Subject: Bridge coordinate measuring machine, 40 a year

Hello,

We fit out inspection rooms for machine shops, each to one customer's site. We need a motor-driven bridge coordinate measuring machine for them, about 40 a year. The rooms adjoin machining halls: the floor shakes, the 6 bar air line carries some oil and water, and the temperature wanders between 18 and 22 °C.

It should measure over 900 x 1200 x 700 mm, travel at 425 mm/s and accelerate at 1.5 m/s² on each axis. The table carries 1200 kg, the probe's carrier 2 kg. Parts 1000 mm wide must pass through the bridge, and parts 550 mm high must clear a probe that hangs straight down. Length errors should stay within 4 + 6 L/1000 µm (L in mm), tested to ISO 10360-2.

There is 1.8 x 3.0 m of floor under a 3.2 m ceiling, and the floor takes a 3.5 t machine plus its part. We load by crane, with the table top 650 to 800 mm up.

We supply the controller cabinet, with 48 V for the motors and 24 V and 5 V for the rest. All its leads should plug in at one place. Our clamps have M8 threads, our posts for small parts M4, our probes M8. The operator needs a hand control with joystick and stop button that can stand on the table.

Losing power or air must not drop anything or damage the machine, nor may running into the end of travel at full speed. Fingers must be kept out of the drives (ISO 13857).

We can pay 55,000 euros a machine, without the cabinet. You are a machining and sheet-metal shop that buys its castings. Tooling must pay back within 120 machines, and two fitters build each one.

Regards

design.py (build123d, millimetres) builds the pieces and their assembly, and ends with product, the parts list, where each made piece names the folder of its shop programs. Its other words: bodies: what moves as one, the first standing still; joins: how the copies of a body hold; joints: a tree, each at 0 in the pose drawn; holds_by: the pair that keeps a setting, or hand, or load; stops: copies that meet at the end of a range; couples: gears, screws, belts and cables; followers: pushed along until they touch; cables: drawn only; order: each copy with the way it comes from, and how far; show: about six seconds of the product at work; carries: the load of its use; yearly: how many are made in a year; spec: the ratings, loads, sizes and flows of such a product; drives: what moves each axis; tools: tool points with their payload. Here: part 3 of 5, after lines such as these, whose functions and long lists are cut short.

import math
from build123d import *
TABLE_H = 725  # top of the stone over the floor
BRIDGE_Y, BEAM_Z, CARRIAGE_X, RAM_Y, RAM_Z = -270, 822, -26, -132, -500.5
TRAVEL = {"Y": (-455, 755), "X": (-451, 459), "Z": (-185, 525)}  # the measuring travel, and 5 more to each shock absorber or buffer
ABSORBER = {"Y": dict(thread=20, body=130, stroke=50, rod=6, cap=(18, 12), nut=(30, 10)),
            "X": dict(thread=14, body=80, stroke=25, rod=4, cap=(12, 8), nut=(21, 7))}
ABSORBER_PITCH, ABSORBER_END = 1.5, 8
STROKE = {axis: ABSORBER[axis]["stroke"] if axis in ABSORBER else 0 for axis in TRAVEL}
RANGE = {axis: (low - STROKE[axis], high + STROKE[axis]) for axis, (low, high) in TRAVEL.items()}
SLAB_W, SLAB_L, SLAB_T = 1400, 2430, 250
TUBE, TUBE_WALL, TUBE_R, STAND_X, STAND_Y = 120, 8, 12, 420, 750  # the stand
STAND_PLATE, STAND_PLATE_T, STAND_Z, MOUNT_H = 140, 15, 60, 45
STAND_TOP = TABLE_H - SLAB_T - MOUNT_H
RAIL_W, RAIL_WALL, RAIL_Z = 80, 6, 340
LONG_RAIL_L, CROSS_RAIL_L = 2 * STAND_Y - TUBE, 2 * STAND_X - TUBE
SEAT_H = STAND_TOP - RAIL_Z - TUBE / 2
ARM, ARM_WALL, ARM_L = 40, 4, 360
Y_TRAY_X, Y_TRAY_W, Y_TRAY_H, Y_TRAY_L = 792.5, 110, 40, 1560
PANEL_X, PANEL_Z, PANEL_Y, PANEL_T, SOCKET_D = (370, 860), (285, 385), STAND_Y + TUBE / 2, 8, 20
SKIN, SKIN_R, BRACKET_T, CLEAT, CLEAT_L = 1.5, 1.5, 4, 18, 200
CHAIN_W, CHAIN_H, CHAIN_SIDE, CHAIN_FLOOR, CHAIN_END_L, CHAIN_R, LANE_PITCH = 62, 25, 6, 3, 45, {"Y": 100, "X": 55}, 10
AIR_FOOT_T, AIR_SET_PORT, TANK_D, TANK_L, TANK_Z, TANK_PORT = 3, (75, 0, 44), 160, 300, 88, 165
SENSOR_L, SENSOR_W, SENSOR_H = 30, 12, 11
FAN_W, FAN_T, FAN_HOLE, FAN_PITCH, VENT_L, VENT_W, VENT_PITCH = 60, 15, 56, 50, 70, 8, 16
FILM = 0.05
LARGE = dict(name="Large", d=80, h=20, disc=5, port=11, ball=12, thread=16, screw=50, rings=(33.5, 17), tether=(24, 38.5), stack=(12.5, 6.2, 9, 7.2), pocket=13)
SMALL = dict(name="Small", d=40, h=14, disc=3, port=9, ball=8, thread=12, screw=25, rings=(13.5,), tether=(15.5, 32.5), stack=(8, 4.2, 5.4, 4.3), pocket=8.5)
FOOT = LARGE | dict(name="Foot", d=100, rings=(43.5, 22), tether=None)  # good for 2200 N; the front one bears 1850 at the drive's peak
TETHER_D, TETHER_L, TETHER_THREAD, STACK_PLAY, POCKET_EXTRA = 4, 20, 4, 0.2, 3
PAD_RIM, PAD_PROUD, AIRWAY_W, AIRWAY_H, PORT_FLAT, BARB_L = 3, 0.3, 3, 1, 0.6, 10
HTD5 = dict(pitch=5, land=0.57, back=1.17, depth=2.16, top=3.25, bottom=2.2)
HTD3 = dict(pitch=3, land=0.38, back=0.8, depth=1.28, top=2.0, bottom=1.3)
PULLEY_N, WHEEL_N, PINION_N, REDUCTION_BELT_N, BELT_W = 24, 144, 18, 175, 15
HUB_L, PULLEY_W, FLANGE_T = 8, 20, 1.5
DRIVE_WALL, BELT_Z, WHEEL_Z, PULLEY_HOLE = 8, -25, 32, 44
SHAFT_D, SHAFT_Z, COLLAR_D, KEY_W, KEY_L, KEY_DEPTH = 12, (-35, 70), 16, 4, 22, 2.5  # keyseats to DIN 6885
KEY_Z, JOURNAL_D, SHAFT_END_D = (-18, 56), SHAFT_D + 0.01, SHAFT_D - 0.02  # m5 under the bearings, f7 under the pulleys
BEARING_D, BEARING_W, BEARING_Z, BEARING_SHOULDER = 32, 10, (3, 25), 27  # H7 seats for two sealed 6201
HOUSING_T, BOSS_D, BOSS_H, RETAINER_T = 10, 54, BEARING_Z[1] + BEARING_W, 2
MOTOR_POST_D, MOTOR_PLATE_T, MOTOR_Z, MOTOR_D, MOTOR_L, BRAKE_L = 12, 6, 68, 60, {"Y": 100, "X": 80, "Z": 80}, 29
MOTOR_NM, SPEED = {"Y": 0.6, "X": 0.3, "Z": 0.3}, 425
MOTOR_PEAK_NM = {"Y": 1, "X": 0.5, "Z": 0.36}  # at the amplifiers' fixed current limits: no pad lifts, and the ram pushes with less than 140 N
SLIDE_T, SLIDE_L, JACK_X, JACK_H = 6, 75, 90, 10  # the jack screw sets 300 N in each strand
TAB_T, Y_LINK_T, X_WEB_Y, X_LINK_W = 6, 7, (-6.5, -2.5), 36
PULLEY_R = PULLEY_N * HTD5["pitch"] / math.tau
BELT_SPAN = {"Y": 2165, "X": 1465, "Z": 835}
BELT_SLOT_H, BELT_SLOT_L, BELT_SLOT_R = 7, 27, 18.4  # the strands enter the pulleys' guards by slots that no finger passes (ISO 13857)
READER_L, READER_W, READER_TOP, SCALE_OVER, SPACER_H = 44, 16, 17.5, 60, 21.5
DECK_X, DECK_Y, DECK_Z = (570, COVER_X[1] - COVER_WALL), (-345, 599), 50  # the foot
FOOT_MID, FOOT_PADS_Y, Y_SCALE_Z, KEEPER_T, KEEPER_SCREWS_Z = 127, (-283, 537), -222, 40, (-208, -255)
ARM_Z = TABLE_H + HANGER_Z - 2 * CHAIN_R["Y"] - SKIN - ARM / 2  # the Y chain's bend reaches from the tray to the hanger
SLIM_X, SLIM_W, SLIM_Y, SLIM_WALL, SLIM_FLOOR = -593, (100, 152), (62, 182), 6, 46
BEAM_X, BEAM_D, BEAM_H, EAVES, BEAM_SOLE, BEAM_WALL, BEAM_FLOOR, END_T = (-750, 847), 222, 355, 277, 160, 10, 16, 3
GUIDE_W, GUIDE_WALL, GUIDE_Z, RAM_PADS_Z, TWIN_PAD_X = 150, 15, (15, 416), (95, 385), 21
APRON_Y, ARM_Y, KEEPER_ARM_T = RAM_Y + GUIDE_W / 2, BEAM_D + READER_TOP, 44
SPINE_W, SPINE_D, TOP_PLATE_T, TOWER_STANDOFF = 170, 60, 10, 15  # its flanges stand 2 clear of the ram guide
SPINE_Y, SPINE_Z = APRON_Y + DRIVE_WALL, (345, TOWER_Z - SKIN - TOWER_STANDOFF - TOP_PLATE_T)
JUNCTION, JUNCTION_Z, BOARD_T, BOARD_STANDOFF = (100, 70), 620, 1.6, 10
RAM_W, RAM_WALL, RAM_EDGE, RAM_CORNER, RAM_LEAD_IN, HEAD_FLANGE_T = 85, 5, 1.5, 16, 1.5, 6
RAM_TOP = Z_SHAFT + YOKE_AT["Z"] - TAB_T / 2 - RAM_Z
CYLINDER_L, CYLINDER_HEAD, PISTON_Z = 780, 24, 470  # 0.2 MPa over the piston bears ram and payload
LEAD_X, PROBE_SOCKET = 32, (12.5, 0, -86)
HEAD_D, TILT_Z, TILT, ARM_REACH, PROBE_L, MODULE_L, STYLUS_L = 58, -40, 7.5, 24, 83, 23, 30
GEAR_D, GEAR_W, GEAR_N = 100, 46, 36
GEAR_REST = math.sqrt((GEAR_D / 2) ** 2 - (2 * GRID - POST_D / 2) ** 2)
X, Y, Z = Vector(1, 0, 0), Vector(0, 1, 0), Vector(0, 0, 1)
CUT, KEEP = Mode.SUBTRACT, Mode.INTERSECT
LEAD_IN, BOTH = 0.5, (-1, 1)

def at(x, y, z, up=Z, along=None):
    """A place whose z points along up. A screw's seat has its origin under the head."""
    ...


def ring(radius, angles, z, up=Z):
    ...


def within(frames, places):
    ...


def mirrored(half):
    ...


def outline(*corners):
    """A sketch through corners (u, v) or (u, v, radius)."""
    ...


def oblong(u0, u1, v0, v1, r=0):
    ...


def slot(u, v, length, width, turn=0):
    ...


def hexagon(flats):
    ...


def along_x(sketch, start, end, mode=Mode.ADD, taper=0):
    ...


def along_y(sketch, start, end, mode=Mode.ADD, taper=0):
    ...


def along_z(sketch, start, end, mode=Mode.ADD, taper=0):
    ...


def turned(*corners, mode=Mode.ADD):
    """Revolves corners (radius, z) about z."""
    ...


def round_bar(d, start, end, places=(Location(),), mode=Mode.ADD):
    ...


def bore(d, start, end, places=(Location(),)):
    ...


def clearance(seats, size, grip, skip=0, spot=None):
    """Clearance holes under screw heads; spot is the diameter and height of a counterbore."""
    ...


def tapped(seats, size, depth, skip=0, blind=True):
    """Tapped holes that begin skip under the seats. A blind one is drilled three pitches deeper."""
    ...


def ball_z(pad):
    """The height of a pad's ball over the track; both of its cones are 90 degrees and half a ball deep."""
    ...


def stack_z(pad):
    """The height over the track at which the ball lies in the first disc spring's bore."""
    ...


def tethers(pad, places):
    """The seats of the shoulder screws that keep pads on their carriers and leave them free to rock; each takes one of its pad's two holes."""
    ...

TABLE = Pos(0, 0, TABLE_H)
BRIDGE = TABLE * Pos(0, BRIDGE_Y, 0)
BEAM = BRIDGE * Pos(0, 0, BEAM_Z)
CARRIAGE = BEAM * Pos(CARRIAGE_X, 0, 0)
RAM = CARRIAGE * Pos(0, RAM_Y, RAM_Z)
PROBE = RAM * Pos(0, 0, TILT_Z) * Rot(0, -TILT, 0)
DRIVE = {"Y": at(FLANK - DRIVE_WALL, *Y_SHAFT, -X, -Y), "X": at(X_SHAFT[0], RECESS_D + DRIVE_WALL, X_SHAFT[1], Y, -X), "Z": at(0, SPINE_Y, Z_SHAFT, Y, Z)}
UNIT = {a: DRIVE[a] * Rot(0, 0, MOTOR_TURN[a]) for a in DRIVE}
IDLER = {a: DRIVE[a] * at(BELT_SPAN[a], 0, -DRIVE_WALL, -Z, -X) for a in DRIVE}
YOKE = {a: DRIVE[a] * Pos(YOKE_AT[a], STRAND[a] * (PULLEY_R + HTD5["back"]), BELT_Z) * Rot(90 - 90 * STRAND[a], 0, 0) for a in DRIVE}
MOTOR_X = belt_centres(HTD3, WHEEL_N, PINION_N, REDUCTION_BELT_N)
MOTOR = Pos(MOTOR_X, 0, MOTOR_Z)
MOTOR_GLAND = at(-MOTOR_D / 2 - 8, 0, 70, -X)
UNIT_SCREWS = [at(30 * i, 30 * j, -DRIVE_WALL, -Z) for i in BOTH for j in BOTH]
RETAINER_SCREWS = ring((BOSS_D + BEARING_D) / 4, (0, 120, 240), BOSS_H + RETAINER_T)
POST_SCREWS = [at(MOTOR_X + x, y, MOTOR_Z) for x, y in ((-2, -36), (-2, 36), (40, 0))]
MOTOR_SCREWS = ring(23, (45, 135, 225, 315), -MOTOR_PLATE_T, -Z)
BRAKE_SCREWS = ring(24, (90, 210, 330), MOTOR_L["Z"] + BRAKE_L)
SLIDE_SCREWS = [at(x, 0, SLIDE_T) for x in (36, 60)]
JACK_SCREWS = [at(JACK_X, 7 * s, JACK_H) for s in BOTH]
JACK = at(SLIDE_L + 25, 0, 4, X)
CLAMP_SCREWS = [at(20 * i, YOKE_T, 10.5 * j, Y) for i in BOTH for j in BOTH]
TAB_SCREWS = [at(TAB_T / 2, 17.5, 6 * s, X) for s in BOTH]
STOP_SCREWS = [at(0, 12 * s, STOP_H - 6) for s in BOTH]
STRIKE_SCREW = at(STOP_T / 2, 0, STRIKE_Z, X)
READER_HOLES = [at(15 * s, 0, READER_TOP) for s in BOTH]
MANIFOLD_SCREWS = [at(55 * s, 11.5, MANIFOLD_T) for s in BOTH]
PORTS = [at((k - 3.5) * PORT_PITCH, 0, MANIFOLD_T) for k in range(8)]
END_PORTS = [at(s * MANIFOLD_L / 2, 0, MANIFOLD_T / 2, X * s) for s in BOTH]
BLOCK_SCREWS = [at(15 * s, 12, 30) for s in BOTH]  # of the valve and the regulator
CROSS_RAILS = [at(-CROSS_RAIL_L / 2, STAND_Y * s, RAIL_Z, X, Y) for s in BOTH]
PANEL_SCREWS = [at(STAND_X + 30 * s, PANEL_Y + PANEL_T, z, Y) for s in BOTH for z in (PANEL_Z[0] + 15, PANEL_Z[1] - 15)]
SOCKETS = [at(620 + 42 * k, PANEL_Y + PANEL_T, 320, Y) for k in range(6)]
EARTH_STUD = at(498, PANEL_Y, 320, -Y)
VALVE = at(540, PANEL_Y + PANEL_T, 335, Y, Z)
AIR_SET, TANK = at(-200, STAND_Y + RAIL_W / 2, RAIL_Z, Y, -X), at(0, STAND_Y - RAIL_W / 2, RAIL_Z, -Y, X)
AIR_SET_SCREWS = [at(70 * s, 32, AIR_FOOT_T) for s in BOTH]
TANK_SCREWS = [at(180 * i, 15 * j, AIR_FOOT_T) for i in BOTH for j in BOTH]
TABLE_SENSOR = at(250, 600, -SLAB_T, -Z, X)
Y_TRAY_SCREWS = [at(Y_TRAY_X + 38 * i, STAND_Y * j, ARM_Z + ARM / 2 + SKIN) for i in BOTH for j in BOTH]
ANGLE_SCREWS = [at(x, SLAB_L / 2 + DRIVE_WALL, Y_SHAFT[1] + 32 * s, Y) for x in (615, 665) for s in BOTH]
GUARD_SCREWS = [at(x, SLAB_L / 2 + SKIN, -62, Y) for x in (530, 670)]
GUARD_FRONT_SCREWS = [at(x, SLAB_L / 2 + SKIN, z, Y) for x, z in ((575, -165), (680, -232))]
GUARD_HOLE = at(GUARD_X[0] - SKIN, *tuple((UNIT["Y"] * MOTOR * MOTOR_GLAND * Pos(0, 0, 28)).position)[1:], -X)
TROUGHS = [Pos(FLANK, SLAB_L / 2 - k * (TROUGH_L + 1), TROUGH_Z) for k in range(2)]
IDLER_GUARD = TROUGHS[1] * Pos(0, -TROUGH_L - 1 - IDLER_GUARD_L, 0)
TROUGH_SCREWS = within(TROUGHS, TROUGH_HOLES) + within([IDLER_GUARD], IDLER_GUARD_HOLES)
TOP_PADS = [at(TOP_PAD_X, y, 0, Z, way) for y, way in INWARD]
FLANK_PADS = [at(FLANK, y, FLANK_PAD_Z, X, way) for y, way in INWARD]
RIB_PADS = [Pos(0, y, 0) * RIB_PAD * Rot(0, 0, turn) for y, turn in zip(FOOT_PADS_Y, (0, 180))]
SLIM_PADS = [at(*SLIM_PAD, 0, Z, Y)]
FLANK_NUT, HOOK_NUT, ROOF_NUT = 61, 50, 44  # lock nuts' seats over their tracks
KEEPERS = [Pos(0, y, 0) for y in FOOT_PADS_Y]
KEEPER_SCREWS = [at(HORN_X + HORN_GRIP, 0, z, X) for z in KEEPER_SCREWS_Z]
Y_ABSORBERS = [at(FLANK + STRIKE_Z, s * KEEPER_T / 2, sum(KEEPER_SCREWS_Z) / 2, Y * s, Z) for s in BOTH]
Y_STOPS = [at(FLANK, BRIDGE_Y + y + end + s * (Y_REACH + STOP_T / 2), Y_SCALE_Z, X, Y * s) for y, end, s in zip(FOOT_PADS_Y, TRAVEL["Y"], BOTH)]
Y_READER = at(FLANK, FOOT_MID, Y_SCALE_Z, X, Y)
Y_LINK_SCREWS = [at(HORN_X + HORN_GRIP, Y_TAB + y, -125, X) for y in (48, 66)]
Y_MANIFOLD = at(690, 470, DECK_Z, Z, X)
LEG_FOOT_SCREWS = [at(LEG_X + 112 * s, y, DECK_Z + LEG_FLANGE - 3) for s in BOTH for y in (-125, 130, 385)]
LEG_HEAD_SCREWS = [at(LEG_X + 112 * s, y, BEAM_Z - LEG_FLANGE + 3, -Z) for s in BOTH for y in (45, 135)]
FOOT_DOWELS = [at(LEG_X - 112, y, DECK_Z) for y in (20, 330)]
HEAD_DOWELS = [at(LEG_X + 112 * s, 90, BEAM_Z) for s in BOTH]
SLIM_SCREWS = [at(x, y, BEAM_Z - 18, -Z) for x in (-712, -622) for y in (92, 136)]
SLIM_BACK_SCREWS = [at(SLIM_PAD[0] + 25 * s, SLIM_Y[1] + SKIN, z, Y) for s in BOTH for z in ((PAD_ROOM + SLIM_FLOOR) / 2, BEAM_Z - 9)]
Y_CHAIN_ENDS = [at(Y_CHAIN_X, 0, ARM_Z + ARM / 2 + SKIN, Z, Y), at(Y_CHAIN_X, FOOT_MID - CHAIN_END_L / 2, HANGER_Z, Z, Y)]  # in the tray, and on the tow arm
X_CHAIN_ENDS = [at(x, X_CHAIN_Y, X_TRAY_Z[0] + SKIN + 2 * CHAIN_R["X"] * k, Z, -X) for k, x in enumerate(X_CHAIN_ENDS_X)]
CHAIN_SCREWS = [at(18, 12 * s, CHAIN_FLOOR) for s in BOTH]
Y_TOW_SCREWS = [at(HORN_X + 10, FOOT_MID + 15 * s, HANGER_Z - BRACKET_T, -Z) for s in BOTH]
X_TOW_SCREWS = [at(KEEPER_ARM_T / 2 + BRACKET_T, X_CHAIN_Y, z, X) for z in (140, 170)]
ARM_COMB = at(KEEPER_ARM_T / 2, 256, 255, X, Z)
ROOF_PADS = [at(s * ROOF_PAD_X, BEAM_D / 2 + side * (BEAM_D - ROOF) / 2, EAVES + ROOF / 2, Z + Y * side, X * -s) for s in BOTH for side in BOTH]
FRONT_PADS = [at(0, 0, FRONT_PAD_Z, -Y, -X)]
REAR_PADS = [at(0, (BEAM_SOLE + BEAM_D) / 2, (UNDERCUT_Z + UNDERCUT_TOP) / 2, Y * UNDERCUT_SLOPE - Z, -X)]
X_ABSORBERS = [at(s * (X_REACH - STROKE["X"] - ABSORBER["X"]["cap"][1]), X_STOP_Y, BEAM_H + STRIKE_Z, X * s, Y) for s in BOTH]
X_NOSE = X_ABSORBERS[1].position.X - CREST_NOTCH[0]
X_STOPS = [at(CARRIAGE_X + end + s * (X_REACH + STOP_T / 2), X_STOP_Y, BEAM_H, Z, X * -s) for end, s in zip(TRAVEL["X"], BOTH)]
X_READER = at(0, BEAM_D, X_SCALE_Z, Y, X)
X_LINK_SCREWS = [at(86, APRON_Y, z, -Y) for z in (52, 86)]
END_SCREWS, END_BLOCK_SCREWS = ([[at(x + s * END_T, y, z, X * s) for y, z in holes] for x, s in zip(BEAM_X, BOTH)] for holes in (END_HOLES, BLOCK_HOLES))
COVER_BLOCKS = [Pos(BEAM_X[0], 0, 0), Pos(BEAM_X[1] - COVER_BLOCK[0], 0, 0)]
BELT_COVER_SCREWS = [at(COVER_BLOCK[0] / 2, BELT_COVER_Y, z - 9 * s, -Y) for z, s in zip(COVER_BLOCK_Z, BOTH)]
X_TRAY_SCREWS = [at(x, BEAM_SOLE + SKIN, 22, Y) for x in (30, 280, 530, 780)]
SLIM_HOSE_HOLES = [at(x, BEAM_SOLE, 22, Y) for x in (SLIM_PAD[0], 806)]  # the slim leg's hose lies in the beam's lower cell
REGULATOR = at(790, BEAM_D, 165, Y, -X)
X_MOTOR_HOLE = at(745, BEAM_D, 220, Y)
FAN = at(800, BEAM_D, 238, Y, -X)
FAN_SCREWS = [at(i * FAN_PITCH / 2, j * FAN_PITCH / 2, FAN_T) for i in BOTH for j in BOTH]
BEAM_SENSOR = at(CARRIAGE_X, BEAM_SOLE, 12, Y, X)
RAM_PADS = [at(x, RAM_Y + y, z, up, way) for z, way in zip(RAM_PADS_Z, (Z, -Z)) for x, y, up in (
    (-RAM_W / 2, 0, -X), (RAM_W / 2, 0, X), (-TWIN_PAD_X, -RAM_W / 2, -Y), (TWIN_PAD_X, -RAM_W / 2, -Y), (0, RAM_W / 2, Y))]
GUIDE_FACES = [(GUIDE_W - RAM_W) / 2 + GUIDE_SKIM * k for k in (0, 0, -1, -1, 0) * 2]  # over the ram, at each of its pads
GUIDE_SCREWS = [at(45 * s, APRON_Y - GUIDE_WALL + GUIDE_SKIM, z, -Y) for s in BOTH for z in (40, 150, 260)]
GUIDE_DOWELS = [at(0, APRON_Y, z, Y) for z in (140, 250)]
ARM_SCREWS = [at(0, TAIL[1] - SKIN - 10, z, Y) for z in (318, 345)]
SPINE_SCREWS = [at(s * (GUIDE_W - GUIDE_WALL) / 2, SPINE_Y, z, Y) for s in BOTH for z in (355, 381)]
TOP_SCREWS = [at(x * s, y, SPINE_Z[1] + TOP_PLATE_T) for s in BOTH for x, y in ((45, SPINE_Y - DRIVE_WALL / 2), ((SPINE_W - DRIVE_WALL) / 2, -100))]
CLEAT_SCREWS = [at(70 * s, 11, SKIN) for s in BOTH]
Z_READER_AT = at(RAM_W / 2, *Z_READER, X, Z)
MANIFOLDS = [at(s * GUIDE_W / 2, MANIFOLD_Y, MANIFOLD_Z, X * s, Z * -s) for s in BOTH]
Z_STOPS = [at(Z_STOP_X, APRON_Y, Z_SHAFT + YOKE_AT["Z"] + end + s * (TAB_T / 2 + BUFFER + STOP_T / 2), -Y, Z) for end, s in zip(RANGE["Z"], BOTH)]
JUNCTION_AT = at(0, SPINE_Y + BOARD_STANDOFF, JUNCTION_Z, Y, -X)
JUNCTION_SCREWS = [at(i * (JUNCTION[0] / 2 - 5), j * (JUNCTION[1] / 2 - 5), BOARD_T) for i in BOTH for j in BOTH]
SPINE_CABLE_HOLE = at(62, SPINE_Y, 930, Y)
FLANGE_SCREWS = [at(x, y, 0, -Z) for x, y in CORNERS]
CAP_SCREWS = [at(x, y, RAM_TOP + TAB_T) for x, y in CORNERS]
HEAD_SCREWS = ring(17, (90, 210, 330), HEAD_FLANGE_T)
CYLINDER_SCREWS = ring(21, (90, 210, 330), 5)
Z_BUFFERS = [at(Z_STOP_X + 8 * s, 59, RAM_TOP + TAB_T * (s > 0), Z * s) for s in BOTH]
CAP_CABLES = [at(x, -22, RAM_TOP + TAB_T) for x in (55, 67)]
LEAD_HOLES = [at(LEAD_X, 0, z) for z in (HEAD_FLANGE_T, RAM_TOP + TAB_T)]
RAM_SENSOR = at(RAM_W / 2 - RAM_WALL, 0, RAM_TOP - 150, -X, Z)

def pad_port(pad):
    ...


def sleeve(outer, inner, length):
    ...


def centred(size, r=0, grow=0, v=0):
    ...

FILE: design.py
def make_screw(standard, size, length):
    key = {2: 1.5, 3: 2.5, 4: 3, 5: 4, 6: 5, 8: 6, 10: 8}.get(size, 2)
    with BuildPart() as screw:
        round_bar(size, -length, 0)
        if standard == "ISO4762":
            round_bar({3: 5.5, 4: 7, 5: 8.5, 6: 10, 8: 13, 10: 16}[size], 0, size)
            along_z(hexagon(key), 0.45 * size, size, CUT)
        elif standard == "ISO7380":
            turned((0, 0), (0.95 * size, 0), (0.95 * size, 0.1 * size), (0.75 * size, 0.36 * size), (0.42 * size, 0.55 * size), (0, 0.55 * size))
            along_z(hexagon(0.62 * size), 0.15 * size, size, CUT)
        elif standard == "ISO10642":
            turned((0, 0), (1.12 * size, 0), (size / 2, -0.62 * size), (0, -0.62 * size))
            along_z(hexagon(key - 1), -0.45 * size, 0, CUT)
        elif standard == "ISO4026":
            along_z(hexagon(size / 2), -2, 0, CUT)
        elif standard == "ISO4017":
            along_z(hexagon(1.5 * size), 0, 0.625 * size)
        else:
            round_bar(1.9 * size, 0, 0.8 * size)
    return screw.part


def make_shoulder_screw():
    with BuildPart() as screw:
        add(make_round((7, 0, 3), (TETHER_D, -TETHER_L, 0), (3, -TETHER_L - TETHER_THREAD, 0)))
        along_z(hexagon(2), 1, 3, CUT)
    return screw.part


def make_disc_springs(pad):
    outer, inner, _, fitted = pad["stack"]
    return sleeve(outer, inner, fitted)


def make_diamond_dowel():
    """Its free half is relieved toward the round dowel, so that the two holes' distance may stray."""
    with BuildPart() as dowel:
        round_bar(8, 0, 24)
        for s in BOTH:
            along_z(outline((0.7 * s, -4), (3 * s, 0), (0.7 * s, 4), (5 * s, 4), (5 * s, -4)), 12, 24, CUT)
    return dowel.part


def make_absorber(axis):
    size = ABSORBER[axis]
    with BuildPart() as body:
        round_bar(size["thread"], -size["body"], 0)
        bore(size["rod"] + 0.1, 0, -ABSORBER_END)
        bore(2 * size["rod"] + 0.1, -ABSORBER_END, -3 * ABSORBER_END - size["stroke"])
    return body.part


def make_absorber_rod(axis):
    rod, stroke, (cap, height) = (ABSORBER[axis][key] for key in ("rod", "stroke", "cap"))
    return make_round((2 * rod, -2 * ABSORBER_END, -ABSORBER_END), (rod, -ABSORBER_END, stroke), (cap, stroke, stroke + height))


def make_chain_end():
    """x runs from the chain's first link to the teeth that its lines are tied to."""
    with BuildPart() as end:
        half = CHAIN_W / 2
        along_x(outline(*mirrored([(half, 0), (half, CHAIN_H), (half - CHAIN_SIDE, CHAIN_H), (half - CHAIN_SIDE, CHAIN_FLOOR)])), 0, CHAIN_END_L - 12)
        for k in range(-2, 3):
            along_z(oblong(0, CHAIN_END_L, k * LANE_PITCH - 3, k * LANE_PITCH + 3), 0, CHAIN_FLOOR)
        clearance(CHAIN_SCREWS, 4, CHAIN_FLOOR)
    return end.part


def make_air_set():
    """Water trap, coalescing filter and regulator with gauge, in a row on their bracket; y is up."""
    reach, _, z = AIR_SET_PORT
    with BuildPart() as unit:
        along_z(oblong(-80, 80, -20, 42, 4), 0, AIR_FOOT_T)
        along_z(oblong(-60, 60, -20, 20, 3), AIR_FOOT_T, z + 20)
        bowls = [at(x, 0, z, -Y) for x in (0, 40)]
        round_bar(36, 20, 90, bowls)
        round_bar(12, 90, 105, bowls)  # drains
        round_bar(30, 20, 65, [at(-40, 0, z, Y)])
        round_bar(38, 20, 42, [at(-40, 0, z)])
        round_bar(14, -reach, reach, [at(0, 0, z, X)])
        bore(6, -reach, reach, [at(0, 0, z, X)])
        clearance(AIR_SET_SCREWS, 6, AIR_FOOT_T)
    return unit.part


def make_air_reservoir():
    axis = [at(0, 0, TANK_Z, X)]
    with BuildPart() as tank:
        along_z(centred((2 * TANK_PORT + 55, 50), 4), 0, AIR_FOOT_T)
        for s in BOTH:
            along_z(oblong(90 * s, 94 * s, -25, 25), AIR_FOOT_T, TANK_Z)
        round_bar(14, -TANK_PORT, TANK_PORT, axis)
        for inset, mode in ((0, Mode.ADD), (2, CUT)):
            r, end = TANK_D / 2 - inset, TANK_L / 2 - inset
            revolve(Pos(0, 0, TANK_Z) * outline(*mirrored([(end, 0), (end, r, 50 - inset)])), Axis((0, 0, TANK_Z), X), mode=mode)
        bore(6, -TANK_PORT, TANK_PORT, axis)
        clearance(TANK_SCREWS, 6, AIR_FOOT_T)
    return tank.part


def make_fan():
    with BuildPart() as fan:
        along_z(centred((FAN_W, FAN_W), 4), 0, FAN_T)
        bore(FAN_HOLE, 0, FAN_T - 2)
        for y in range(-24, 25, 6):
            along_z(slot(0, y, math.sqrt(FAN_HOLE ** 2 - 4 * y ** 2) - 4, 4), 0, FAN_T, CUT)
        clearance(FAN_SCREWS, 4, FAN_T)
    return fan.part


def make_temperature_sensor():
    with BuildPart() as sensor:
        along_z(centred((SENSOR_L, SENSOR_W), 1), 0, SENSOR_H)
    return sensor.part


def make_nut(size, flats, height):
    with BuildPart() as nut:
        along_z(hexagon(flats), 0, height)
        bore(size, 0, height)
    return nut.part


def make_round(*steps, hole=0):
    """A stepped round part: each step is (diameter, from z, to z)."""
    with BuildPart() as part:
        for step in steps:
            round_bar(*step)
        if hole:
            bore(hole, -SLAB_L, SLAB_L)
    return part.part


def make_bush(hole, inside, length):
    return make_round((hole + 0.3, -length, 0), (hole + 2, 0, 1), hole=inside)


def make_ball(d):
    with BuildPart() as ball:
        Sphere(d / 2)
    return ball.part


def make_graphite(pad):
    return make_round((pad["d"] - 2 * PAD_RIM - 0.1, 0, pad["disc"]))


def make_fitting(size, thread, flats, body, nose, length, hole):
    with BuildPart() as fitting:
        round_bar(size, -thread, 0)
        along_z(hexagon(flats), 0, body)
        round_bar(nose, body, length)
        bore(hole, -thread, length)
    return fitting.part


def make_standoff(size, flats, length):
    with BuildPart() as standoff:
        along_z(hexagon(flats), 0, length)
        round_bar(size, -2 * size, 0)
        bore(size, length, length - 2.5 * size)
    return standoff.part


def make_key():
    with BuildPart() as key:
        along_x(slot(0, 0, KEY_L, KEY_W, 90), SHAFT_D / 2 - KEY_DEPTH, SHAFT_D / 2 - KEY_DEPTH + KEY_W)
    return key.part


def toothed_rim(form, teeth, z):
    r = teeth * form["pitch"] / math.tau - form["land"]
    groove = ((r, -form["top"] / 2), (r - form["depth"], -form["bottom"] / 2), (r - form["depth"], form["bottom"] / 2), (r, form["top"] / 2))
    along_z(outline(*[(q * math.cos(math.tau * k / teeth + u / q), q * math.sin(math.tau * k / teeth + u / q)) for k in range(teeth) for q, u in groove]), z + FLANGE_T, z + PULLEY_W - FLANGE_T)
    for face in (z, z + PULLEY_W - FLANGE_T):
        round_bar(round(2 * r + 5), face, face + FLANGE_T)


KEY_SET_SCREW = at(SHAFT_D / 2 - KEY_DEPTH + KEY_W + 6, 0, HUB_L / 2, X)
PINION_SET_SCREW = at(3.5 + 6, 0, HUB_L / 2, X)


def make_keyed_pulley(form, teeth):
    with BuildPart() as pulley:
        toothed_rim(form, teeth, HUB_L)
        round_bar(27, 0, HUB_L)
        bore(SHAFT_D, 0, HUB_L + PULLEY_W)
        along_z(oblong(0, SHAFT_D / 2 + 1.8, -KEY_W / 2, KEY_W / 2), 0, HUB_L + PULLEY_W, CUT)
        bore(5, -6, 1, [KEY_SET_SCREW])
        if teeth == WHEEL_N:
            bore(34, HUB_L, HUB_L + PULLEY_W, ring(40, range(30, 390, 60), 0))
    return pulley.part


def make_motor_pinion():
    with BuildPart() as pinion:
        toothed_rim(HTD3, PINION_N, HUB_L)
        round_bar(20, 0, HUB_L)
        bore(8, 0, HUB_L + PULLEY_W)
        bore(4, -7, 1, [PINION_SET_SCREW])
    return pinion.part


def make_idler_wheel():
    with BuildPart() as wheel:
        toothed_rim(HTD5, PULLEY_N, 1)
        bore(13, 0, PULLEY_W + 2)
        bore(19.1, 3.95, PULLEY_W - 1.95)
    return wheel.part


def belt_path(form, n1, n2, c):
    """The slant and length of a belt's runs, where its first tooth lies, and the angle of a tooth on the second pulley."""
    r1, r2 = (n * form["pitch"] / math.tau for n in (n1, n2))
    a = math.asin((r1 - r2) / c)
    run, first = c * math.cos(a), (math.pi / 2 - a) * r1 % form["pitch"]
    return r1, r2, a, run, first, math.degrees(math.pi / 2 - a - (first - run) % form["pitch"] / r2)


def make_belt(form, n1, n2, c):
    r1, r2, a, run, first, _ = belt_path(form, n1, n2, c)
    wrap = r2 * (math.pi - 2 * a)
    length = 2 * run + wrap + r1 * (math.pi + 2 * a)

    def point(s, h):
        s %= length
        if s < run:
            return (r1 + h) * math.sin(a) + s * math.cos(a), (r1 + h) * math.cos(a) - s * math.sin(a)
        if s < run + wrap:
            t = math.pi / 2 - a - (s - run) / r2
            return c + (r2 + h) * math.cos(t), (r2 + h) * math.sin(t)
        if s < 2 * run + wrap:
            s -= run + wrap
            return c + (r2 + h) * math.sin(a) - s * math.cos(a), -(r2 + h) * math.cos(a) - s * math.sin(a)
        t = a - math.pi / 2 - (s - 2 * run - wrap) / r1
        return (r1 + h) * math.cos(t), (r1 + h) * math.sin(t)

    root, tip, land, deep = form["top"] / 2 - 0.1, form["bottom"] / 2 - 0.1, -form["land"], 0.1 - form["land"] - form["depth"]
    teeth = [point(first + k * form["pitch"] + u, h) for k in range(round(length / form["pitch"])) for u, h in ((-root, land), (-tip, deep), (tip, deep), (root, land))]
    p = [point(s, form["back"]) for s in (0, run, run + wrap / 2, run + wrap, 2 * run + wrap, (length + 2 * run + wrap) / 2)]
    with BuildPart() as belt:
        with BuildLine() as back:
            Line(p[0], p[1])
            ThreePointArc(p[1], p[2], p[3])
            Line(p[3], p[4])
            ThreePointArc(p[4], p[5], p[0])
        along_z(Face(back.wire(), [Wire.make_polygon(teeth)]), -BELT_W / 2, BELT_W / 2)
    return belt.part


def make_motor(axis):
    length, through = MOTOR_L[axis], axis == "Z"
    with BuildPart() as motor:
        round_bar(MOTOR_D, 0, length)
        chamfer(motor.edges().filter_by(GeomType.CIRCLE), 1)
        round_bar(25, -2, 0)
        round_bar(13, -10, 0, [MOTOR_GLAND])
        bore(8.1, -2, length if through else 20)
        bore(36.5, 11.95, length - 11.95)
        tapped(MOTOR_SCREWS, 4, 8, MOTOR_PLATE_T, False)
        if through:
            tapped(BRAKE_SCREWS, 3, 8, BRAKE_L, False)
    return motor.part


def make_rotor(axis):
    length = MOTOR_L[axis]
    with BuildPart() as rotor:
        round_bar(36, 12, length - 12)
        round_bar(8, WHEEL_Z - MOTOR_Z, length + 12 if axis == "Z" else 12)
        for flat in ((WHEEL_Z - MOTOR_Z, -8), (length, length + 12)):
            along_z(oblong(3.5, 5, -4, 4), *flat, CUT)
    return rotor.part


def make_brake_body():
    with BuildPart() as brake:
        round_bar(56, 5.15, BRAKE_L)
        seats = within([Pos(0, 0, -MOTOR_L["Z"])], BRAKE_SCREWS)
        round_bar(5.5, -BRAKE_L, 0, seats)
        bore(3.2, -BRAKE_L, 0, seats)
        bore(15, 0, BRAKE_L)
    return brake.part


def make_brake_disc():
    with BuildPart() as disc:
        add(make_round((40.5, 0.05, 5.05), (14, 5.05, 10), hole=8))
        along_z(oblong(3.5, 5, -3, 3), 0.05, 10)
    return disc.part


def make_read_head():
    with BuildPart() as head:
        along_z(oblong(-READER_L / 2, READER_L / 2, -READER_W / 2, READER_W / 2, 2), 1.3, READER_TOP)
        tapped(READER_HOLES, 4, 8, blind=False)
    return head.part


def make_scale(axis):
    with BuildPart() as tape:
        half = (TRAVEL[axis][1] - TRAVEL[axis][0]) / 2 + SCALE_OVER
        along_z(oblong(-half, half, -4, 4), 0, 0.5)
    return tape.part


def make_air_block(knob):
    """The body of the solenoid valve or the regulator, with its coil or knob."""
    with BuildPart() as block:
        along_z(oblong(-21, 21, -18, 18, 3), 0, 30)
        round_bar(knob, 30, 68, [Pos(0, -4)])
        clearance(BLOCK_SCREWS, 4, 30)
        ports = [at(21 * s, -4, 16, X * s) for s in BOTH]
        round_bar(14, 0, 14, ports)
        bore(6, -21, 14, ports)
    return block.part


def make_cylinder_barrel():
    with BuildPart() as barrel:
        add(make_round((52, 0, 5), (28, -CYLINDER_L, CYLINDER_HEAD)))
        round_bar(8, 0, 6, [at(0, -13, 16, -Y)])
        clearance(CYLINDER_SCREWS, 4, 5)
        bore(25, -CYLINDER_L, 8)
        bore(2.6, 0, CYLINDER_HEAD)
    return barrel.part


def make_cylinder_piston():
    top = SPINE_Z[1] + TOP_PLATE_T - PISTON_Z
    return make_round((24.9, -20, 0), (2.5, 0, top - 24), (6, top - 24, top + 12))


def make_head_mount():
    with BuildPart() as mount:
        add(make_round((46, -10, 0), (13.9, 0, HEAD_FLANGE_T)))
        bore(12.1, -10, -6.95)
        bore(20.1, -7.05, -2.95)
        tapped(HEAD_SCREWS, 3, 8, HEAD_FLANGE_T, False)
    return mount.part


def make_head_swivel():
    with BuildPart() as swivel:
        turned((0, -10.05), (HEAD_D / 2, -10.05, 12), (HEAD_D / 2, -62, 18), (0, -62))
        add(make_round((12, -11, -7), (20, -7, -3)))
        along_y(outline((-16, -70), (-16, TILT_Z + 16, 15), (HEAD_D, TILT_Z + 16), (HEAD_D, -70)), -12, 12, CUT)
        bore(10.1, -18, 18, [at(0, 0, TILT_Z, Y)])
    return swivel.part


def make_head_arm():
    with BuildPart() as arm:
        round_bar(30, -11.95, 11.95, [at(0, 0, 0, Y)])
        round_bar(10, -17, 17, [at(0, 0, 0, Y)])
        round_bar(21, -ARM_REACH, 0)
        bore(8, -ARM_REACH, 9 - ARM_REACH)  # the M8 probe mount
    return arm.part


def make_touch_probe():
    with BuildPart() as probe:
        end = -PROBE_L - MODULE_L
        turned((0, 7), (4, 7), (4, 0), (10, 0), (10, -18), (9, -18), (9, -20), (10.5, -20), (10.5, 3 - PROBE_L), (6.6, -PROBE_L), (6.6, -PROBE_L - 8), (6, -PROBE_L - 8),
               (6, -PROBE_L - 9), (6.6, -PROBE_L - 9), (6.6, end + 2), (4, end), (0, end))
        round_bar(6, ARM_REACH - 12, ARM_REACH, [Pos(*PROBE_SOCKET)])  # the lead's plug, which passes the grommets' holes
        bore(2, end, end + 4)  # the M2 stylus mount
    return probe.part


def make_stylus():
    with BuildPart() as stylus:
        turned((0, 3), (1, 3), (1, 0), (1.5, 0), (1.5, -5), (0.75, -7), (0.75, -STYLUS_L), (0, -STYLUS_L))
        with Locations((0, 0, -STYLUS_L)):
            Sphere(2)
    return stylus.part


def make_sample_gear():
    with BuildPart() as gear:
        r = GEAR_D / 2
        along_z(outline(*[(q * math.cos(math.tau * (k + u) / GEAR_N), q * math.sin(math.tau * (k + u) / GEAR_N)) for k in range(GEAR_N)
                          for q, u in ((r - 5, -0.35), (r, -0.14), (r, 0.14), (r - 5, 0.35))]), -GEAR_W, 0)
        turned((0, 0), (GEAR_REST, 0), (GEAR_REST, 6), (r - 9, 10), (30, 12), (21, 12, 4), (19, 24, 3), (0, 24))
        bore(20, -GEAR_W, 24)
        bore(8, -GEAR_W, 24, ring(32, range(0, 360, 60), 0))
    return gear.part


def make_sample_flange():
    with BuildPart() as flange:
        along_z(outline((-62, 4, 9), (0, -30, 20), (62, 4, 9), (0, 30, 20)), 0, 7)
        turned((0, 7), (17, 7), (17, 32, 6), (0, 32))
        bore(14, 0, 32)
        bore(7, 0, 7, [Pos(40 * s, 4) for s in BOTH])
    return flange.part

def make_joystick():
    with BuildPart() as stick:
        turned((0, -26), (15, -26), (15, 0), (27, 0), (27, 5), (21, 7), (22, 11), (16, 14), (17, 18), (11, 21), (11, 25), (6, 29), (6, 33), (14, 40, 4), (15.5, 70, 9), (0, 70))
    return stick.part


def make_stop_button():
    with BuildPart() as button:
        turned((0, -32), (8, -32), (8, 1), (9, 1), (9, 11), (12, 12), (12, 19, 3), (0, 19))
    return button.part


# ---- Where each copy stands, what holds it, and the order of assembly
PLACES, BODIES, JOINS, SCREWS = {}, {"table": []}, [], {}
SCREW_NAMES = {"ISO4762": "Cap screw", "ISO7380": "Button screw", "ISO10642": "Countersunk screw", "ISO4026": "Set screw", "ISO4017": "Hexagon bolt", "TAPPING": "Tapping screw"}
CAP, BUTTON, SUNK, GRUB, HEX, TAPPING = SCREW_NAMES
HERE = [Location()]


def put(piece, body, frame, places=HERE):
    """Sets copies of a piece on a body, and gives their names."""
    copies = PLACES.setdefault(piece, [])
    names = [f"{piece}-{len(copies) + k + 1}" for k in range(len(places))]
    copies += within([frame], places)
    BODIES.setdefault(body, []).extend(names)
    return names


def way_of(frame, local=Z):
    return [round(v, 6) for v in (frame * Pos(local)).position - frame.position]


def point_of(frame, *local):
    return [round(v, 3) for v in (frame * Pos(*local or (0, 0, 0))).position]


def step(names, way=Z, travel=60):
    return {"put": names, "from": list(way), "travel": travel}


def group(name, steps, way=Z, travel=100, path=None):
    return [{"group": name, "steps": steps}, {"put": ["@" + name], "path": path} if path else step(["@" + name], way, travel)]


def join(these, those, how):
    JOINS.extend([a, b, how] for a, b in zip(these, those * len(these) if len(those) == 1 else those))


def screws(standard, size, length, body, frame, seats):
    """The step that drives screws into seats that all face one way."""
    code = f"{'M' * (standard != TAPPING)}{size}x{length}"
    piece = f"{SCREW_NAMES[standard]} {code}"
    SCREWS[piece] = (standard, size, length, f"{standard} {code}")
    return step(put(piece, body, frame, seats), way_of(frame * seats[0]), length + 2)


def air_pad(pad, body, frame, seat, nut_z, sprung=False):
    """One air bearing: the steps that build its pad, that tether it to its carrier, and that fit its ball, adjuster and lock nut."""
    place, size = frame * seat, "Small" if pad is SMALL else "Large"
    floating, up, down = place * Pos(0, 0, FILM), way_of(place), way_of(place, -Z)
    cap, disc = put(f"{pad['name']} pad cap", body, floating), put(f"{pad['name']} graphite disc", body, floating)
    barb = put("Hose barb", body, floating, [pad_port(pad)])
    join(disc, cap, "glue")
    ball = put(f"Ball {pad['ball']}", body, place, [Pos(0, 0, ball_z(pad))])
    if sprung:
        screw = put(f"{size} sprung adjuster", body, place, [Pos(0, 0, stack_z(pad) + pad["stack"][3] - pad["pocket"])])
        adjust = group(screw[0], [{"put": screw}, step(put(f"{size} disc springs", body, place, [Pos(0, 0, stack_z(pad))]), down, 15)], up, pad["screw"])
    else:
        adjust = [step(put(f"{size} adjuster", body, place, [Pos(0, 0, 2 * ball_z(pad) - FILM - pad["h"])]), up, pad["screw"])]
    nut = put(f"Lock nut M{pad['thread']}", body, place, [Pos(0, 0, nut_z)])
    build = {"group": cap[0], "steps": [{"put": cap}, step(disc, down, 10), step(barb, way_of(place, X), 8)]}
    tether = [] if up == list(Z) else [step(put("Shoulder screw", body, frame, within(tethers(pad, [seat]), [Pos(0, 0, FILM + pad["h"] + TETHER_L - pad["tether"][1])])), up, 30)]
    return dict(name="@" + cap[0], build=build, tether=tether, up=up, down=down, along=way_of(place, X), set=[step(ball, up, 45), *adjust, step(nut, up, 30)])


def fitted(pads, way=None, travel=30):
    """The steps that lay pads on the stone, or hang them in their carrier."""
    return [s for p in pads for s in (p["build"], step([p["name"]], p["down"] if way is None else way, travel), *p["tether"])]


def dowel_pair(body, frame, seats, holder, out):
    """A round dowel and a diamond one."""
    first, second = (seat.position - out * 12 for seat in seats)
    pins = [put(piece, body, frame, [at(*point, out, second - first)])[0] for piece, point in (("Dowel", first), ("Diamond dowel", second))]
    join(pins, holder, "press")
    return step(pins, out)


def manifold(body, frame, last="Push-in fitting"):
    block = put("Air manifold", body, frame)
    ends = [step(put(piece, body, frame, [port]), way_of(frame * port), 10) for piece, port in zip(("Push-in fitting", last), END_PORTS)]
    return [*group(block[0], [{"put": block}, step(put("Hose barb", body, frame, PORTS), way_of(frame), 8), *ends], way_of(frame), 40), screws(CAP, 4, 25, body, frame, MANIFOLD_SCREWS)]


def stop_blocks(body, frame, places):
    return [step(put("Stop block", body, frame, places), way_of(frame * places[0]), 30), screws(CAP, 5, 30, body, frame, within(places, STOP_SCREWS))]


def buffers(body, frame, seats):
    return [step(put("Buffer", body, frame, [seat]), way_of(frame * seat), 15) for seat in seats]


def shock_absorber(axis, body, place, nut, block):
    """The rod is pushed in by its stop block, and comes out again by the unit's own spring."""
    name = f"absorber {block}"
    unit = put(f"{axis} shock absorber", body, place) + put(f"{axis} absorber rod", name, place)
    JOINTS.append({"name": name, "type": "slide", "on": body, "moves": name, "at": point_of(place), "axis": way_of(place, -Z), "range": [0, STROKE[axis]]})
    FOLLOWERS.append({"joint": name, "between": [unit[1], f"Stop block-{block}"], "toward": -1})
    return [step(unit, way_of(place), ABSORBER[axis]["body"] + 30), step(put(f"{axis} absorber nut", body, place, [nut]), way_of(place * nut), 100)]


def chain_end(axis, body, place):
    return [step(put(f"{axis} chain end", body, place), Z, 30), screws(BUTTON, 4, 8, body, place, CHAIN_SCREWS)]


def tray(piece, body, frame, end, way, travel):
    """A cable tray, with the clinch nuts for its chain's end."""
    sheet, nuts = put(piece, body, frame), put("Clinch nut M4", body, end, within(CHAIN_SCREWS, [at(0, 0, -CHAIN_FLOOR - SKIN, -Z)]))
    join(nuts, sheet, "press")
    return group(piece, [{"put": sheet}, step(nuts, -Z, 10)], way, travel)


def sensor(body, place, carrier, way, travel=20):
    block = put("Temperature sensor", body, place)
    join(block, carrier, "glue")
    return step(block, way, travel)


def bushes(piece, body, frame, holes, wall):
    names = put(piece, body, frame, holes)
    join(names, [f"{wall}-1"], "press")
    return step(names, way_of(frame * holes[0]), 12)


JOINTS, COUPLES, DRIVES, FOLLOWERS = [], [], [], []


def hinge(name, on, frame):
    JOINTS.append({"name": name, "type": "hinge", "on": on, "moves": name, "at": point_of(frame), "axis": way_of(frame)})


def belt_drive(axis, fixed, moving, frame, way_in=None):
    """Motor, 8 : 1 belt reduction, long belt, return pulley and yoke of one axis: the steps for the drive, and the one that bolts the yoke on."""
    # Every screw of a drive is set with thread locker. The endless belts are laid over their pulleys, not wound
    base, unit, idler, yoke_at = frame * DRIVE[axis], frame * UNIT[axis], frame * IDLER[axis], frame * YOKE[axis]
    shaft, rotor, wheel = f"{axis} shaft", f"{axis} rotor", f"{axis} idler"
    up, down, braked = way_of(base), way_of(base, -Z), axis == "Z"
    housing, spindle = put("Drive housing", fixed, unit), put("Drive shaft", shaft, base)
    races = [Pos(0, 0, z) for z in BEARING_Z]
    inner, outer = put("Bearing inner ring", shaft, base, races), put("Bearing outer ring", fixed, base, races)
    join(inner, spindle, "press")
    keys = put("Parallel key", shaft, base, [Pos(0, 0, z) for z in KEY_Z])
    hubs = [Pos(0, 0, BELT_Z + PULLEY_W / 2 + HUB_L) * Rot(180, 0, 0), Pos(0, 0, WHEEL_Z + PULLEY_W + 2 * HUB_L) * Rot(180, 0, 0)]
    pulley, large = put("Drive pulley", shaft, base, hubs[:1]), put("Reduction pulley", shaft, base, hubs[1:])
    motor_at = unit * MOTOR
    rotor_at = motor_at * Rot(0, 0, belt_path(HTD3, WHEEL_N, PINION_N, MOTOR_X)[-1])
    pinion_at = rotor_at * Pos(0, 0, WHEEL_Z - MOTOR_Z)
    kind = "Servo motor" if axis == "Y" else f"{axis} motor"
    motor = put(kind, fixed, motor_at) + put(f"{kind} rotor", rotor, rotor_at)
    pinion, short = put("Motor pinion", rotor, pinion_at), put("Reduction belt", fixed, unit, [Pos(0, 0, WHEEL_Z + HUB_L + PULLEY_W / 2)])
    motor_steps = [{"put": motor}, step(put("Motor plate", fixed, motor_at), down), screws(BUTTON, 4, 12, fixed, motor_at, MOTOR_SCREWS), step(pinion, down),
                   screws(GRUB, 4, 6, rotor, pinion_at, [PINION_SET_SCREW])]
    if braked:
        tail = [Pos(0, 0, MOTOR_L[axis])]
        motor_steps += [step(put("Brake disc", rotor, rotor_at, tail) + put("Brake", fixed, motor_at, tail), up), screws(CAP, 3, 35, fixed, motor_at, BRAKE_SCREWS)]
    shaft_steps = [{"put": spindle}, step([inner[0], outer[0]], down), step(put("Bearing spacer", fixed, base, [Pos(0, 0, BEARING_Z[0] + BEARING_W)]), up), step([inner[1], outer[1]], up)]
    unit_steps = [{"put": housing}, *group(shaft, shaft_steps, up), step(put("Bearing retainer", fixed, unit), up), screws(BUTTON, 3, 8, fixed, unit, RETAINER_SCREWS),
                  step(keys, way_of(base, X), 6), step(pulley, down), step(large, up), screws(GRUB, 5, 6, shaft, base, within(hubs, [KEY_SET_SCREW])),
                  step(put("Motor post", fixed, unit, within([Pos(0, 0, HOUSING_T - MOTOR_Z)], POST_SCREWS)), up), *group(f"{axis} motor set", motor_steps, up),
                  {"put": short, "in_place": "wound"}, screws(CAP, 5, 65, fixed, unit, POST_SCREWS)]
    axle = idler * Pos(0, 0, SLIDE_T)
    long = put(f"{axis} belt", fixed, base, [Pos(0, 0, BELT_Z)])
    drive = [*group(f"{axis} drive", unit_steps, way_in or up, 280 if way_in else 40), screws(SUNK, 6, 16, fixed, unit, UNIT_SCREWS),
             step(put("Idler slide", fixed, idler) + put("Jack block", fixed, idler), down), screws(CAP, 6, 14, fixed, idler, SLIDE_SCREWS), screws(CAP, 4, 18, fixed, idler, JACK_SCREWS),
             screws(GRUB, 4, 25, fixed, idler, [JACK]), step(put("Idler hub", fixed, axle) + put("Idler wheel", wheel, axle), down),
             screws(CAP, 6, 25, fixed, axle, [at(0, 0, PULLEY_W - 0.5)]), {"put": long, "in_place": "wound"}]
    clamp, yoke = put("Belt clamp", moving, yoke_at), put("Belt yoke", moving, yoke_at)
    drive += [step(clamp, down, 30), {"put": yoke, "path": [way_of(yoke_at, Y * 3), way_of(base, Z * -30)]}, screws(CAP, 3, 16, moving, yoke_at, CLAMP_SCREWS)]
    coupling = screws(CAP, 5, 16, moving, yoke_at, TAB_SCREWS)
    hinge(shaft, fixed, base)
    hinge(rotor, fixed, motor_at)
    hinge(wheel, fixed, base * Pos(BELT_SPAN[axis], 0, BELT_Z))
    per_mm = math.degrees(1 / PULLEY_R) * {"Y": 1, "X": -1, "Z": -1}[axis]
    COUPLES.extend([{"follows": shaft, "drive": axis, "ratio": per_mm, "between": [pulley[0], clamp[0]], "belt": long[0]},
                    {"follows": rotor, "drive": shaft, "between": [pinion[0], large[0]], "belt": short[0]},
                    {"follows": wheel, "drive": shaft, "between": [BODIES[wheel][0], pulley[0]], "belt": long[0]}])
    newtons = 1000 * WHEEL_N / PINION_N / PULLEY_R * 0.92
    DRIVES.append({"joint": axis, "by": motor, "rated": round(MOTOR_NM[axis] * newtons), "peak": round(MOTOR_PEAK_NM[axis] * newtons), "speed": SPEED, "brake": braked})
    return drive, coupling


def tape_scale(axis, body, frame, shift, carrier):
    tape = put(f"{axis} scale", body, frame, [Pos(shift * sum(RANGE[axis]) / 2, 0, 0)])
    join(tape, carrier, "glue")
    return step(tape, way_of(frame), 10)


def build_table():
    floor = Location()
    corners = [Pos(STAND_X * i, STAND_Y * j, 0) for j in BOTH for i in BOTH]
    legs = put("Stand leg", "table", Pos(0, 0, STAND_Z + STAND_PLATE_T), [c * Rot(0, 0, turn) for c, turn in zip(corners, (180, 180, 0, 0))])
    soles, caps = (put("Stand plate", "table", Pos(0, 0, z), corners) for z in (STAND_Z, STAND_TOP - STAND_PLATE_T))
    sides = put("Long rail", "table", floor, [at(STAND_X * s, LONG_RAIL_L / 2, RAIL_Z, -Y, X) for s in BOTH])
    ends = put("Cross rail", "table", floor, CROSS_RAILS)
    seat = put("Mount seat", "table", Pos(0, -STAND_Y, STAND_TOP - SEAT_H))
    arms = put("Tray arm", "table", floor, [at(STAND_X + TUBE / 2, STAND_Y * s, ARM_Z, X, Y) for s in BOTH])
    for these, those in ((soles, legs), (caps, legs), (sides * 2, legs), (sorted(ends * 2), legs), (seat, ends), (arms, legs[1::2])):
        join(these, those, "weld")  # MIG fillets
    mounts = put("Isolating mount", "table", Pos(0, 0, STAND_TOP), [Pos(0, -STAND_Y, 0), *corners[2:]])
    slab = put("Granite table", "table", TABLE)
    join(slab * 3, mounts, "rests")
    tip_stops = screws(HEX, 20, 60, "table", floor, within(corners[:2], [at(0, 0, TABLE_H - SLAB_T - 14)]))
    nuts = [put("Lock nut M20", "table", Pos(0, 0, z), places) for z, places in ((STAND_Z - 10, corners), (STAND_TOP, corners[:2]))]
    return slab, [
        {"put": legs}, step(sides + ends, Z, 150), step(soles, -Z, 30), step(caps + seat), step(arms, X), step(nuts[0], -Z, 20), step(put("Levelling foot", "table", floor, corners), -Z, 90),
        step(nuts[1]), tip_stops, step(mounts), *tray("Y cable tray", "table", Pos(Y_TRAY_X, 0, ARM_Z + ARM / 2), Y_CHAIN_ENDS[0], Z, 60), screws(BUTTON, 4, 8, "table", floor, Y_TRAY_SCREWS),
        step(put("Connector panel", "table", floor), Y), screws(CAP, 6, 16, "table", floor, PANEL_SCREWS), screws(CAP, 6, 20, "table", floor, [EARTH_STUD]),
        step(put("Nut M6", "table", EARTH_STUD, [at(0, 0, -PANEL_T, -Z)]), Y, 15), step(put("Panel socket", "table", floor, SOCKETS), Y),
        step(put("Socket nut", "table", floor, within(SOCKETS, [Pos(0, 0, -PANEL_T - 3)])), -Y, 20), step(put("Solenoid valve", "table", VALVE), Y), screws(CAP, 4, 35, "table", VALVE, BLOCK_SCREWS),
        step(put("Air set", "table", AIR_SET), Y), screws(CAP, 6, 14, "table", AIR_SET, AIR_SET_SCREWS), step(put("Air reservoir", "table", TANK), -Y), screws(CAP, 6, 14, "table", TANK, TANK_SCREWS),
        *chain_end("Y", "table", Y_CHAIN_ENDS[0]), step(slab, Z, 300), sensor("table", TABLE * TABLE_SENSOR, slab, -Z), tape_scale("Y", "table", BRIDGE * Y_READER, 1, slab),
        step(put("Drive angle", "table", TABLE), Y), screws(CAP, 8, 25, "table", TABLE, ANGLE_SCREWS),
        step(put("Guard front", "table", TABLE), Y), screws(CAP, 6, 14, "table", TABLE, GUARD_FRONT_SCREWS)]


def build_legs():
    drive, coupling = belt_drive("Y", "table", "bridge", TABLE)
    top, flank, rib, slim = ([air_pad(pad, "bridge", BRIDGE, p, nut, places is RIB_PADS) for p in places]
                             for pad, places, nut in ((FOOT, TOP_PADS, DECK_Z), (LARGE, FLANK_PADS, FLANK_NUT), (LARGE, RIB_PADS, HOOK_NUT), (LARGE, SLIM_PADS, SLIM_FLOOR)))
    reader = BRIDGE * Y_READER
    foot = put("Drive foot", "bridge", BRIDGE)
    order = [*drive, {"put": put("Y belt guard", "table", TABLE, TROUGHS), "path": [[1, 0, 0], [0, 0, -120]]}, step(put("Idler guard", "table", TABLE * IDLER_GUARD), X),
             screws(BUTTON, 4, 10, "table", TABLE, TROUGH_SCREWS), *stop_blocks("table", TABLE, Y_STOPS),
             {"put": put("Drive guard", "table", TABLE), "path": [[BELT_SLOT_L, 0, 0], [0, 200, 0]]}, screws(CAP, 6, 14, "table", TABLE, GUARD_SCREWS),
             bushes("Large grommet", "table", TABLE, [GUARD_HOLE], "Drive guard"), step(put("Y link", "bridge", BRIDGE)), coupling, *fitted(top + slim, Z),
             *group("foot", [{"put": foot}, dowel_pair("bridge", BRIDGE, FOOT_DOWELS, foot, Z), *fitted(flank),
                             step(put("Spacer block", "bridge", reader, [Pos(0, 0, READER_TOP)]), -X), step(put("Read head", "bridge", reader), -X),
                             screws(CAP, 4, 45, "bridge", reader * Pos(0, 0, 39), READER_HOLES),
                             step(put("Y tow arm", "bridge", BRIDGE), -Z), screws(CAP, 5, 16, "bridge", BRIDGE, Y_TOW_SCREWS), *manifold("bridge", BRIDGE * Y_MANIFOLD)], X, 300),
             screws(CAP, 5, 25, "bridge", BRIDGE, Y_LINK_SCREWS), *chain_end("Y", "bridge", BRIDGE * Y_CHAIN_ENDS[1])]
    for k, (place, pad, seat) in enumerate(zip(KEEPERS, rib, Y_ABSORBERS)):
        keeper = put("Y keeper", "bridge", BRIDGE, [place])
        steps = [{"put": keeper}, *fitted([pad]), *shock_absorber("Y", "bridge", BRIDGE * place * seat, at(0, 0, -KEEPER_T, -Z, X), k + 1)]
        order += [*group(keeper[0], steps, -Z, 120), screws(CAP, 8, 35, "bridge", BRIDGE * place, KEEPER_SCREWS)]
    leg = put("Drive leg", "bridge", BRIDGE)
    return order + [*[s for p in top + flank + rib for s in p["set"]], step(leg), screws(CAP, 10, 35, "bridge", BRIDGE, LEG_FOOT_SCREWS),
                    dowel_pair("bridge", BRIDGE, HEAD_DOWELS, leg, Z), step(put("Slim leg", "bridge", BRIDGE)), *slim[0]["set"]]


def build_beam():
    drive, coupling = belt_drive("X", "bridge", "carriage", BEAM, list(X))
    beam = put("Beam", "bridge", BEAM)
    order = [step(beam), screws(CAP, 10, 35, "bridge", BRIDGE, LEG_HEAD_SCREWS + SLIM_SCREWS), step(put("Slim leg back", "bridge", BRIDGE), Y), screws(BUTTON, 4, 8, "bridge", BRIDGE, SLIM_BACK_SCREWS),
             tape_scale("X", "bridge", CARRIAGE * X_READER, 1, beam), sensor("bridge", BEAM * BEAM_SENSOR, beam, Y), bushes("Small grommet", "bridge", BEAM, SLIM_HOSE_HOLES, "Beam"),
             *stop_blocks("bridge", BEAM, X_STOPS), *[screws(SUNK, 4, 10, "bridge", BEAM * place, [STRIKE_SCREW]) for place in X_STOPS],
             *drive, step(put("X link", "carriage", CARRIAGE), -Y), coupling]
    for k, s in enumerate(BOTH):
        end = put("Beam end", "bridge", BEAM, [Pos(BEAM_X[k] - END_T * (s < 0), 0, 0)])
        steps = [{"put": end}, step(put("Cover block", "bridge", BEAM, [COVER_BLOCKS[k]]), X * -s), screws(BUTTON, 4, 10, "bridge", BEAM, END_BLOCK_SCREWS[k])]
        order += [*group(end[0], steps, X * s), screws(BUTTON, 4, 10, "bridge", BEAM, END_SCREWS[k])]
    cover, rib = put("Belt cover", "bridge", BEAM), put("Belt cover rib", "bridge", BEAM)
    join(rib, cover, "glue")
    return order + [*group("belt cover", [{"put": cover}, step(rib, Y)], -Y), screws(BUTTON, 4, 8, "bridge", BEAM, within(COVER_BLOCKS, BELT_COVER_SCREWS)),
                    bushes("Large grommet", "bridge", BEAM, [X_MOTOR_HOLE], "Beam"), step(put("Fan", "bridge", BEAM * FAN), Y), screws(CAP, 4, 25, "bridge", BEAM * FAN, FAN_SCREWS),
                    step(put("Balance regulator", "bridge", BEAM * REGULATOR), Y), screws(CAP, 4, 40, "bridge", BEAM * REGULATOR, BLOCK_SCREWS)]


def build_carriage():
    roof, front, rear = ([air_pad(LARGE, "carriage", CARRIAGE, p, nut, places is REAR_PADS) for p in places] for places, nut in ((ROOF_PADS, ROOF_NUT), (FRONT_PADS, -APRON_Y), (REAR_PADS, HOOK_NUT)))
    saddle, reader, comb = put("Saddle", "carriage", CARRIAGE), CARRIAGE * X_READER, CARRIAGE * ARM_COMB
    absorbers = [s for k, seat in enumerate(X_ABSORBERS) for s in shock_absorber("X", "carriage", CARRIAGE * seat, Pos(0, 0, -X_NOSE), k + 3)]
    arm = [{"put": put("Keeper arm", "carriage", CARRIAGE)}, *fitted(rear), step(put("Read head", "carriage", reader), -Y), screws(CAP, 4, 45, "carriage", reader * Pos(0, 0, 39), READER_HOLES),
           step(put("Cable comb", "carriage", comb), X, 10), screws(CAP, 6, 50, "carriage", comb, [at(0, 0, 3 - KEEPER_ARM_T, -Z)]),
           step(put("X tow arm", "carriage", CARRIAGE), X), screws(CAP, 5, 16, "carriage", CARRIAGE, X_TOW_SCREWS)]
    return [*group("saddle", [{"put": saddle}, dowel_pair("carriage", CARRIAGE, GUIDE_DOWELS, saddle, -Y), *fitted(roof), *absorbers], Z, 400),
            *fitted(front, -Z, 100), screws(CAP, 6, 45, "carriage", CARRIAGE, X_LINK_SCREWS),
            *group("keeper arm", arm, Y), screws(CAP, 8, 45, "carriage", CARRIAGE, ARM_SCREWS), *[s for p in roof + front + rear for s in p["set"]],
            *tray("X cable tray", "bridge", BEAM, BEAM * X_CHAIN_ENDS[0], Y, 200), screws(BUTTON, 4, 10, "bridge", BEAM, X_TRAY_SCREWS),
            *chain_end("X", "bridge", BEAM * X_CHAIN_ENDS[0]), *chain_end("X", "carriage", CARRIAGE * X_CHAIN_ENDS[1])]


def build_ram():
    drive, coupling = belt_drive("Z", "carriage", "ram", CARRIAGE)
    # The ram is squared by the solid adjusters at its front and left. Those at the rear are sprung, so they are set by depth on the bench.
    pads = [air_pad(SMALL, "carriage", CARRIAGE, p, face, max(way_of(p)) > 0) for p, face in zip(RAM_PADS, GUIDE_FACES)]
    rear, reader, hung = pads[4::5], CARRIAGE * Z_READER_AT, []
    for p in pads:
        hung += [p["build"], {"put": [p["name"]], "path": [[25 * v for v in p["down"]], [-130 * v for v in p["along"]]]}, *p["tether"]]
    guide = [{"put": put("Ram guide", "carriage", CARRIAGE)}, *hung, *[s for p in rear for s in p["set"]], step(put("Read head", "carriage", reader), Z, 80),
             screws(CAP, 4, 20, "carriage", reader * Pos(0, 0, (GUIDE_W - RAM_W) / 2 - READER_TOP), READER_HOLES),
             *manifold("carriage", CARRIAGE * MANIFOLDS[0], "Pressure switch"), *manifold("carriage", CARRIAGE * MANIFOLDS[1])]
    board = CARRIAGE * JUNCTION_AT
    spine = [{"put": put("Tower spine", "carriage", CARRIAGE)}, bushes("Large grommet", "carriage", CARRIAGE, [SPINE_CABLE_HOLE], "Tower spine"), *drive, *stop_blocks("carriage", CARRIAGE, Z_STOPS),
             step(put("Board standoff", "carriage", board, within(JUNCTION_SCREWS, [Pos(0, 0, -BOARD_T - BOARD_STANDOFF)])), Y, 10),
             step(put("Junction board", "carriage", board), Y), screws(BUTTON, 3, 8, "carriage", board, JUNCTION_SCREWS)]
    ram = put("Ram", "ram", RAM)
    guide += [*group("tower", spine, Y), screws(CAP, 6, 20, "carriage", CARRIAGE, SPINE_SCREWS)]
    order = [*group("ram guide", guide, -Y, 260), screws(CAP, 8, 35, "carriage", CARRIAGE, GUIDE_SCREWS),
             *group("ram", [{"put": ram}, tape_scale("Z", "ram", reader, -1, ram), sensor("ram", RAM * RAM_SENSOR, ram, Z, 180)], Z, 1900), *[s for p in pads if p not in rear for s in p["set"]]]
    head, hanger = RAM * Pos(0, 0, RAM_TOP + TAB_T), CARRIAGE * Pos(0, RAM_Y, SPINE_Z[1])
    return order + [
        step(put("Ram cap", "ram", RAM), -Y, 150), screws(CAP, 5, 16, "ram", RAM, CAP_SCREWS), *buffers("ram", RAM, Z_BUFFERS), coupling,
        bushes("Small grommet", "ram", RAM, CAP_CABLES + LEAD_HOLES[1:], "Ram cap"),
        step(put("Balance cylinder", "ram", head) + put("Balance piston", "carriage", CARRIAGE, [Pos(0, RAM_Y, PISTON_Z)]), Z, 1500), screws(CAP, 4, 12, "ram", head, CYLINDER_SCREWS),
        step(put("Nut M6", "carriage", hanger, [Pos(0, 0, -5.2)])), step(put("Tower plate", "carriage", CARRIAGE)), screws(CAP, 4, 18, "carriage", CARRIAGE, TOP_SCREWS),
        step(put("Nut M6", "carriage", hanger, [Pos(0, 0, TOP_PLATE_T)]))]


def build_head():
    head = put("Head mount", "ram", RAM) + put("Head swivel", "swivel", RAM) + put("Head arm", "probe", PROBE)
    steps = [{"put": head}, step(put("Head flange", "ram", RAM)), screws(CAP, 3, 12, "ram", RAM, HEAD_SCREWS), bushes("Small grommet", "ram", RAM, LEAD_HOLES[:1], "Head flange")]
    return [*group("head", steps, -Z, 40), screws(SUNK, 5, 16, "ram", RAM, FLANGE_SCREWS), step(put("Touch probe", "probe", PROBE, [Pos(0, 0, -ARM_REACH)]), way_of(PROBE, -Z), 12),
            step(put("Stylus", "probe", PROBE, [Pos(0, 0, -ARM_REACH - PROBE_L - MODULE_L)]), way_of(PROBE, -Z), 6)]


def cleat(place, sheet):
    """The steps that give a cleat its two nuts and weld it to a sheet."""
    frame = CARRIAGE * place
    angle, nuts = put("Tower cleat", "carriage", frame), put("Clinch nut M4", "carriage", frame, within(CLEAT_SCREWS, [at(0, 0, -2 * SKIN, -Z)]))
    join(nuts, angle, "press")
    join(angle, sheet, "weld")
    return group(angle[0], [{"put": angle}, step(nuts, way_of(frame, -Z), 10)], way_of(frame, Y), 30)
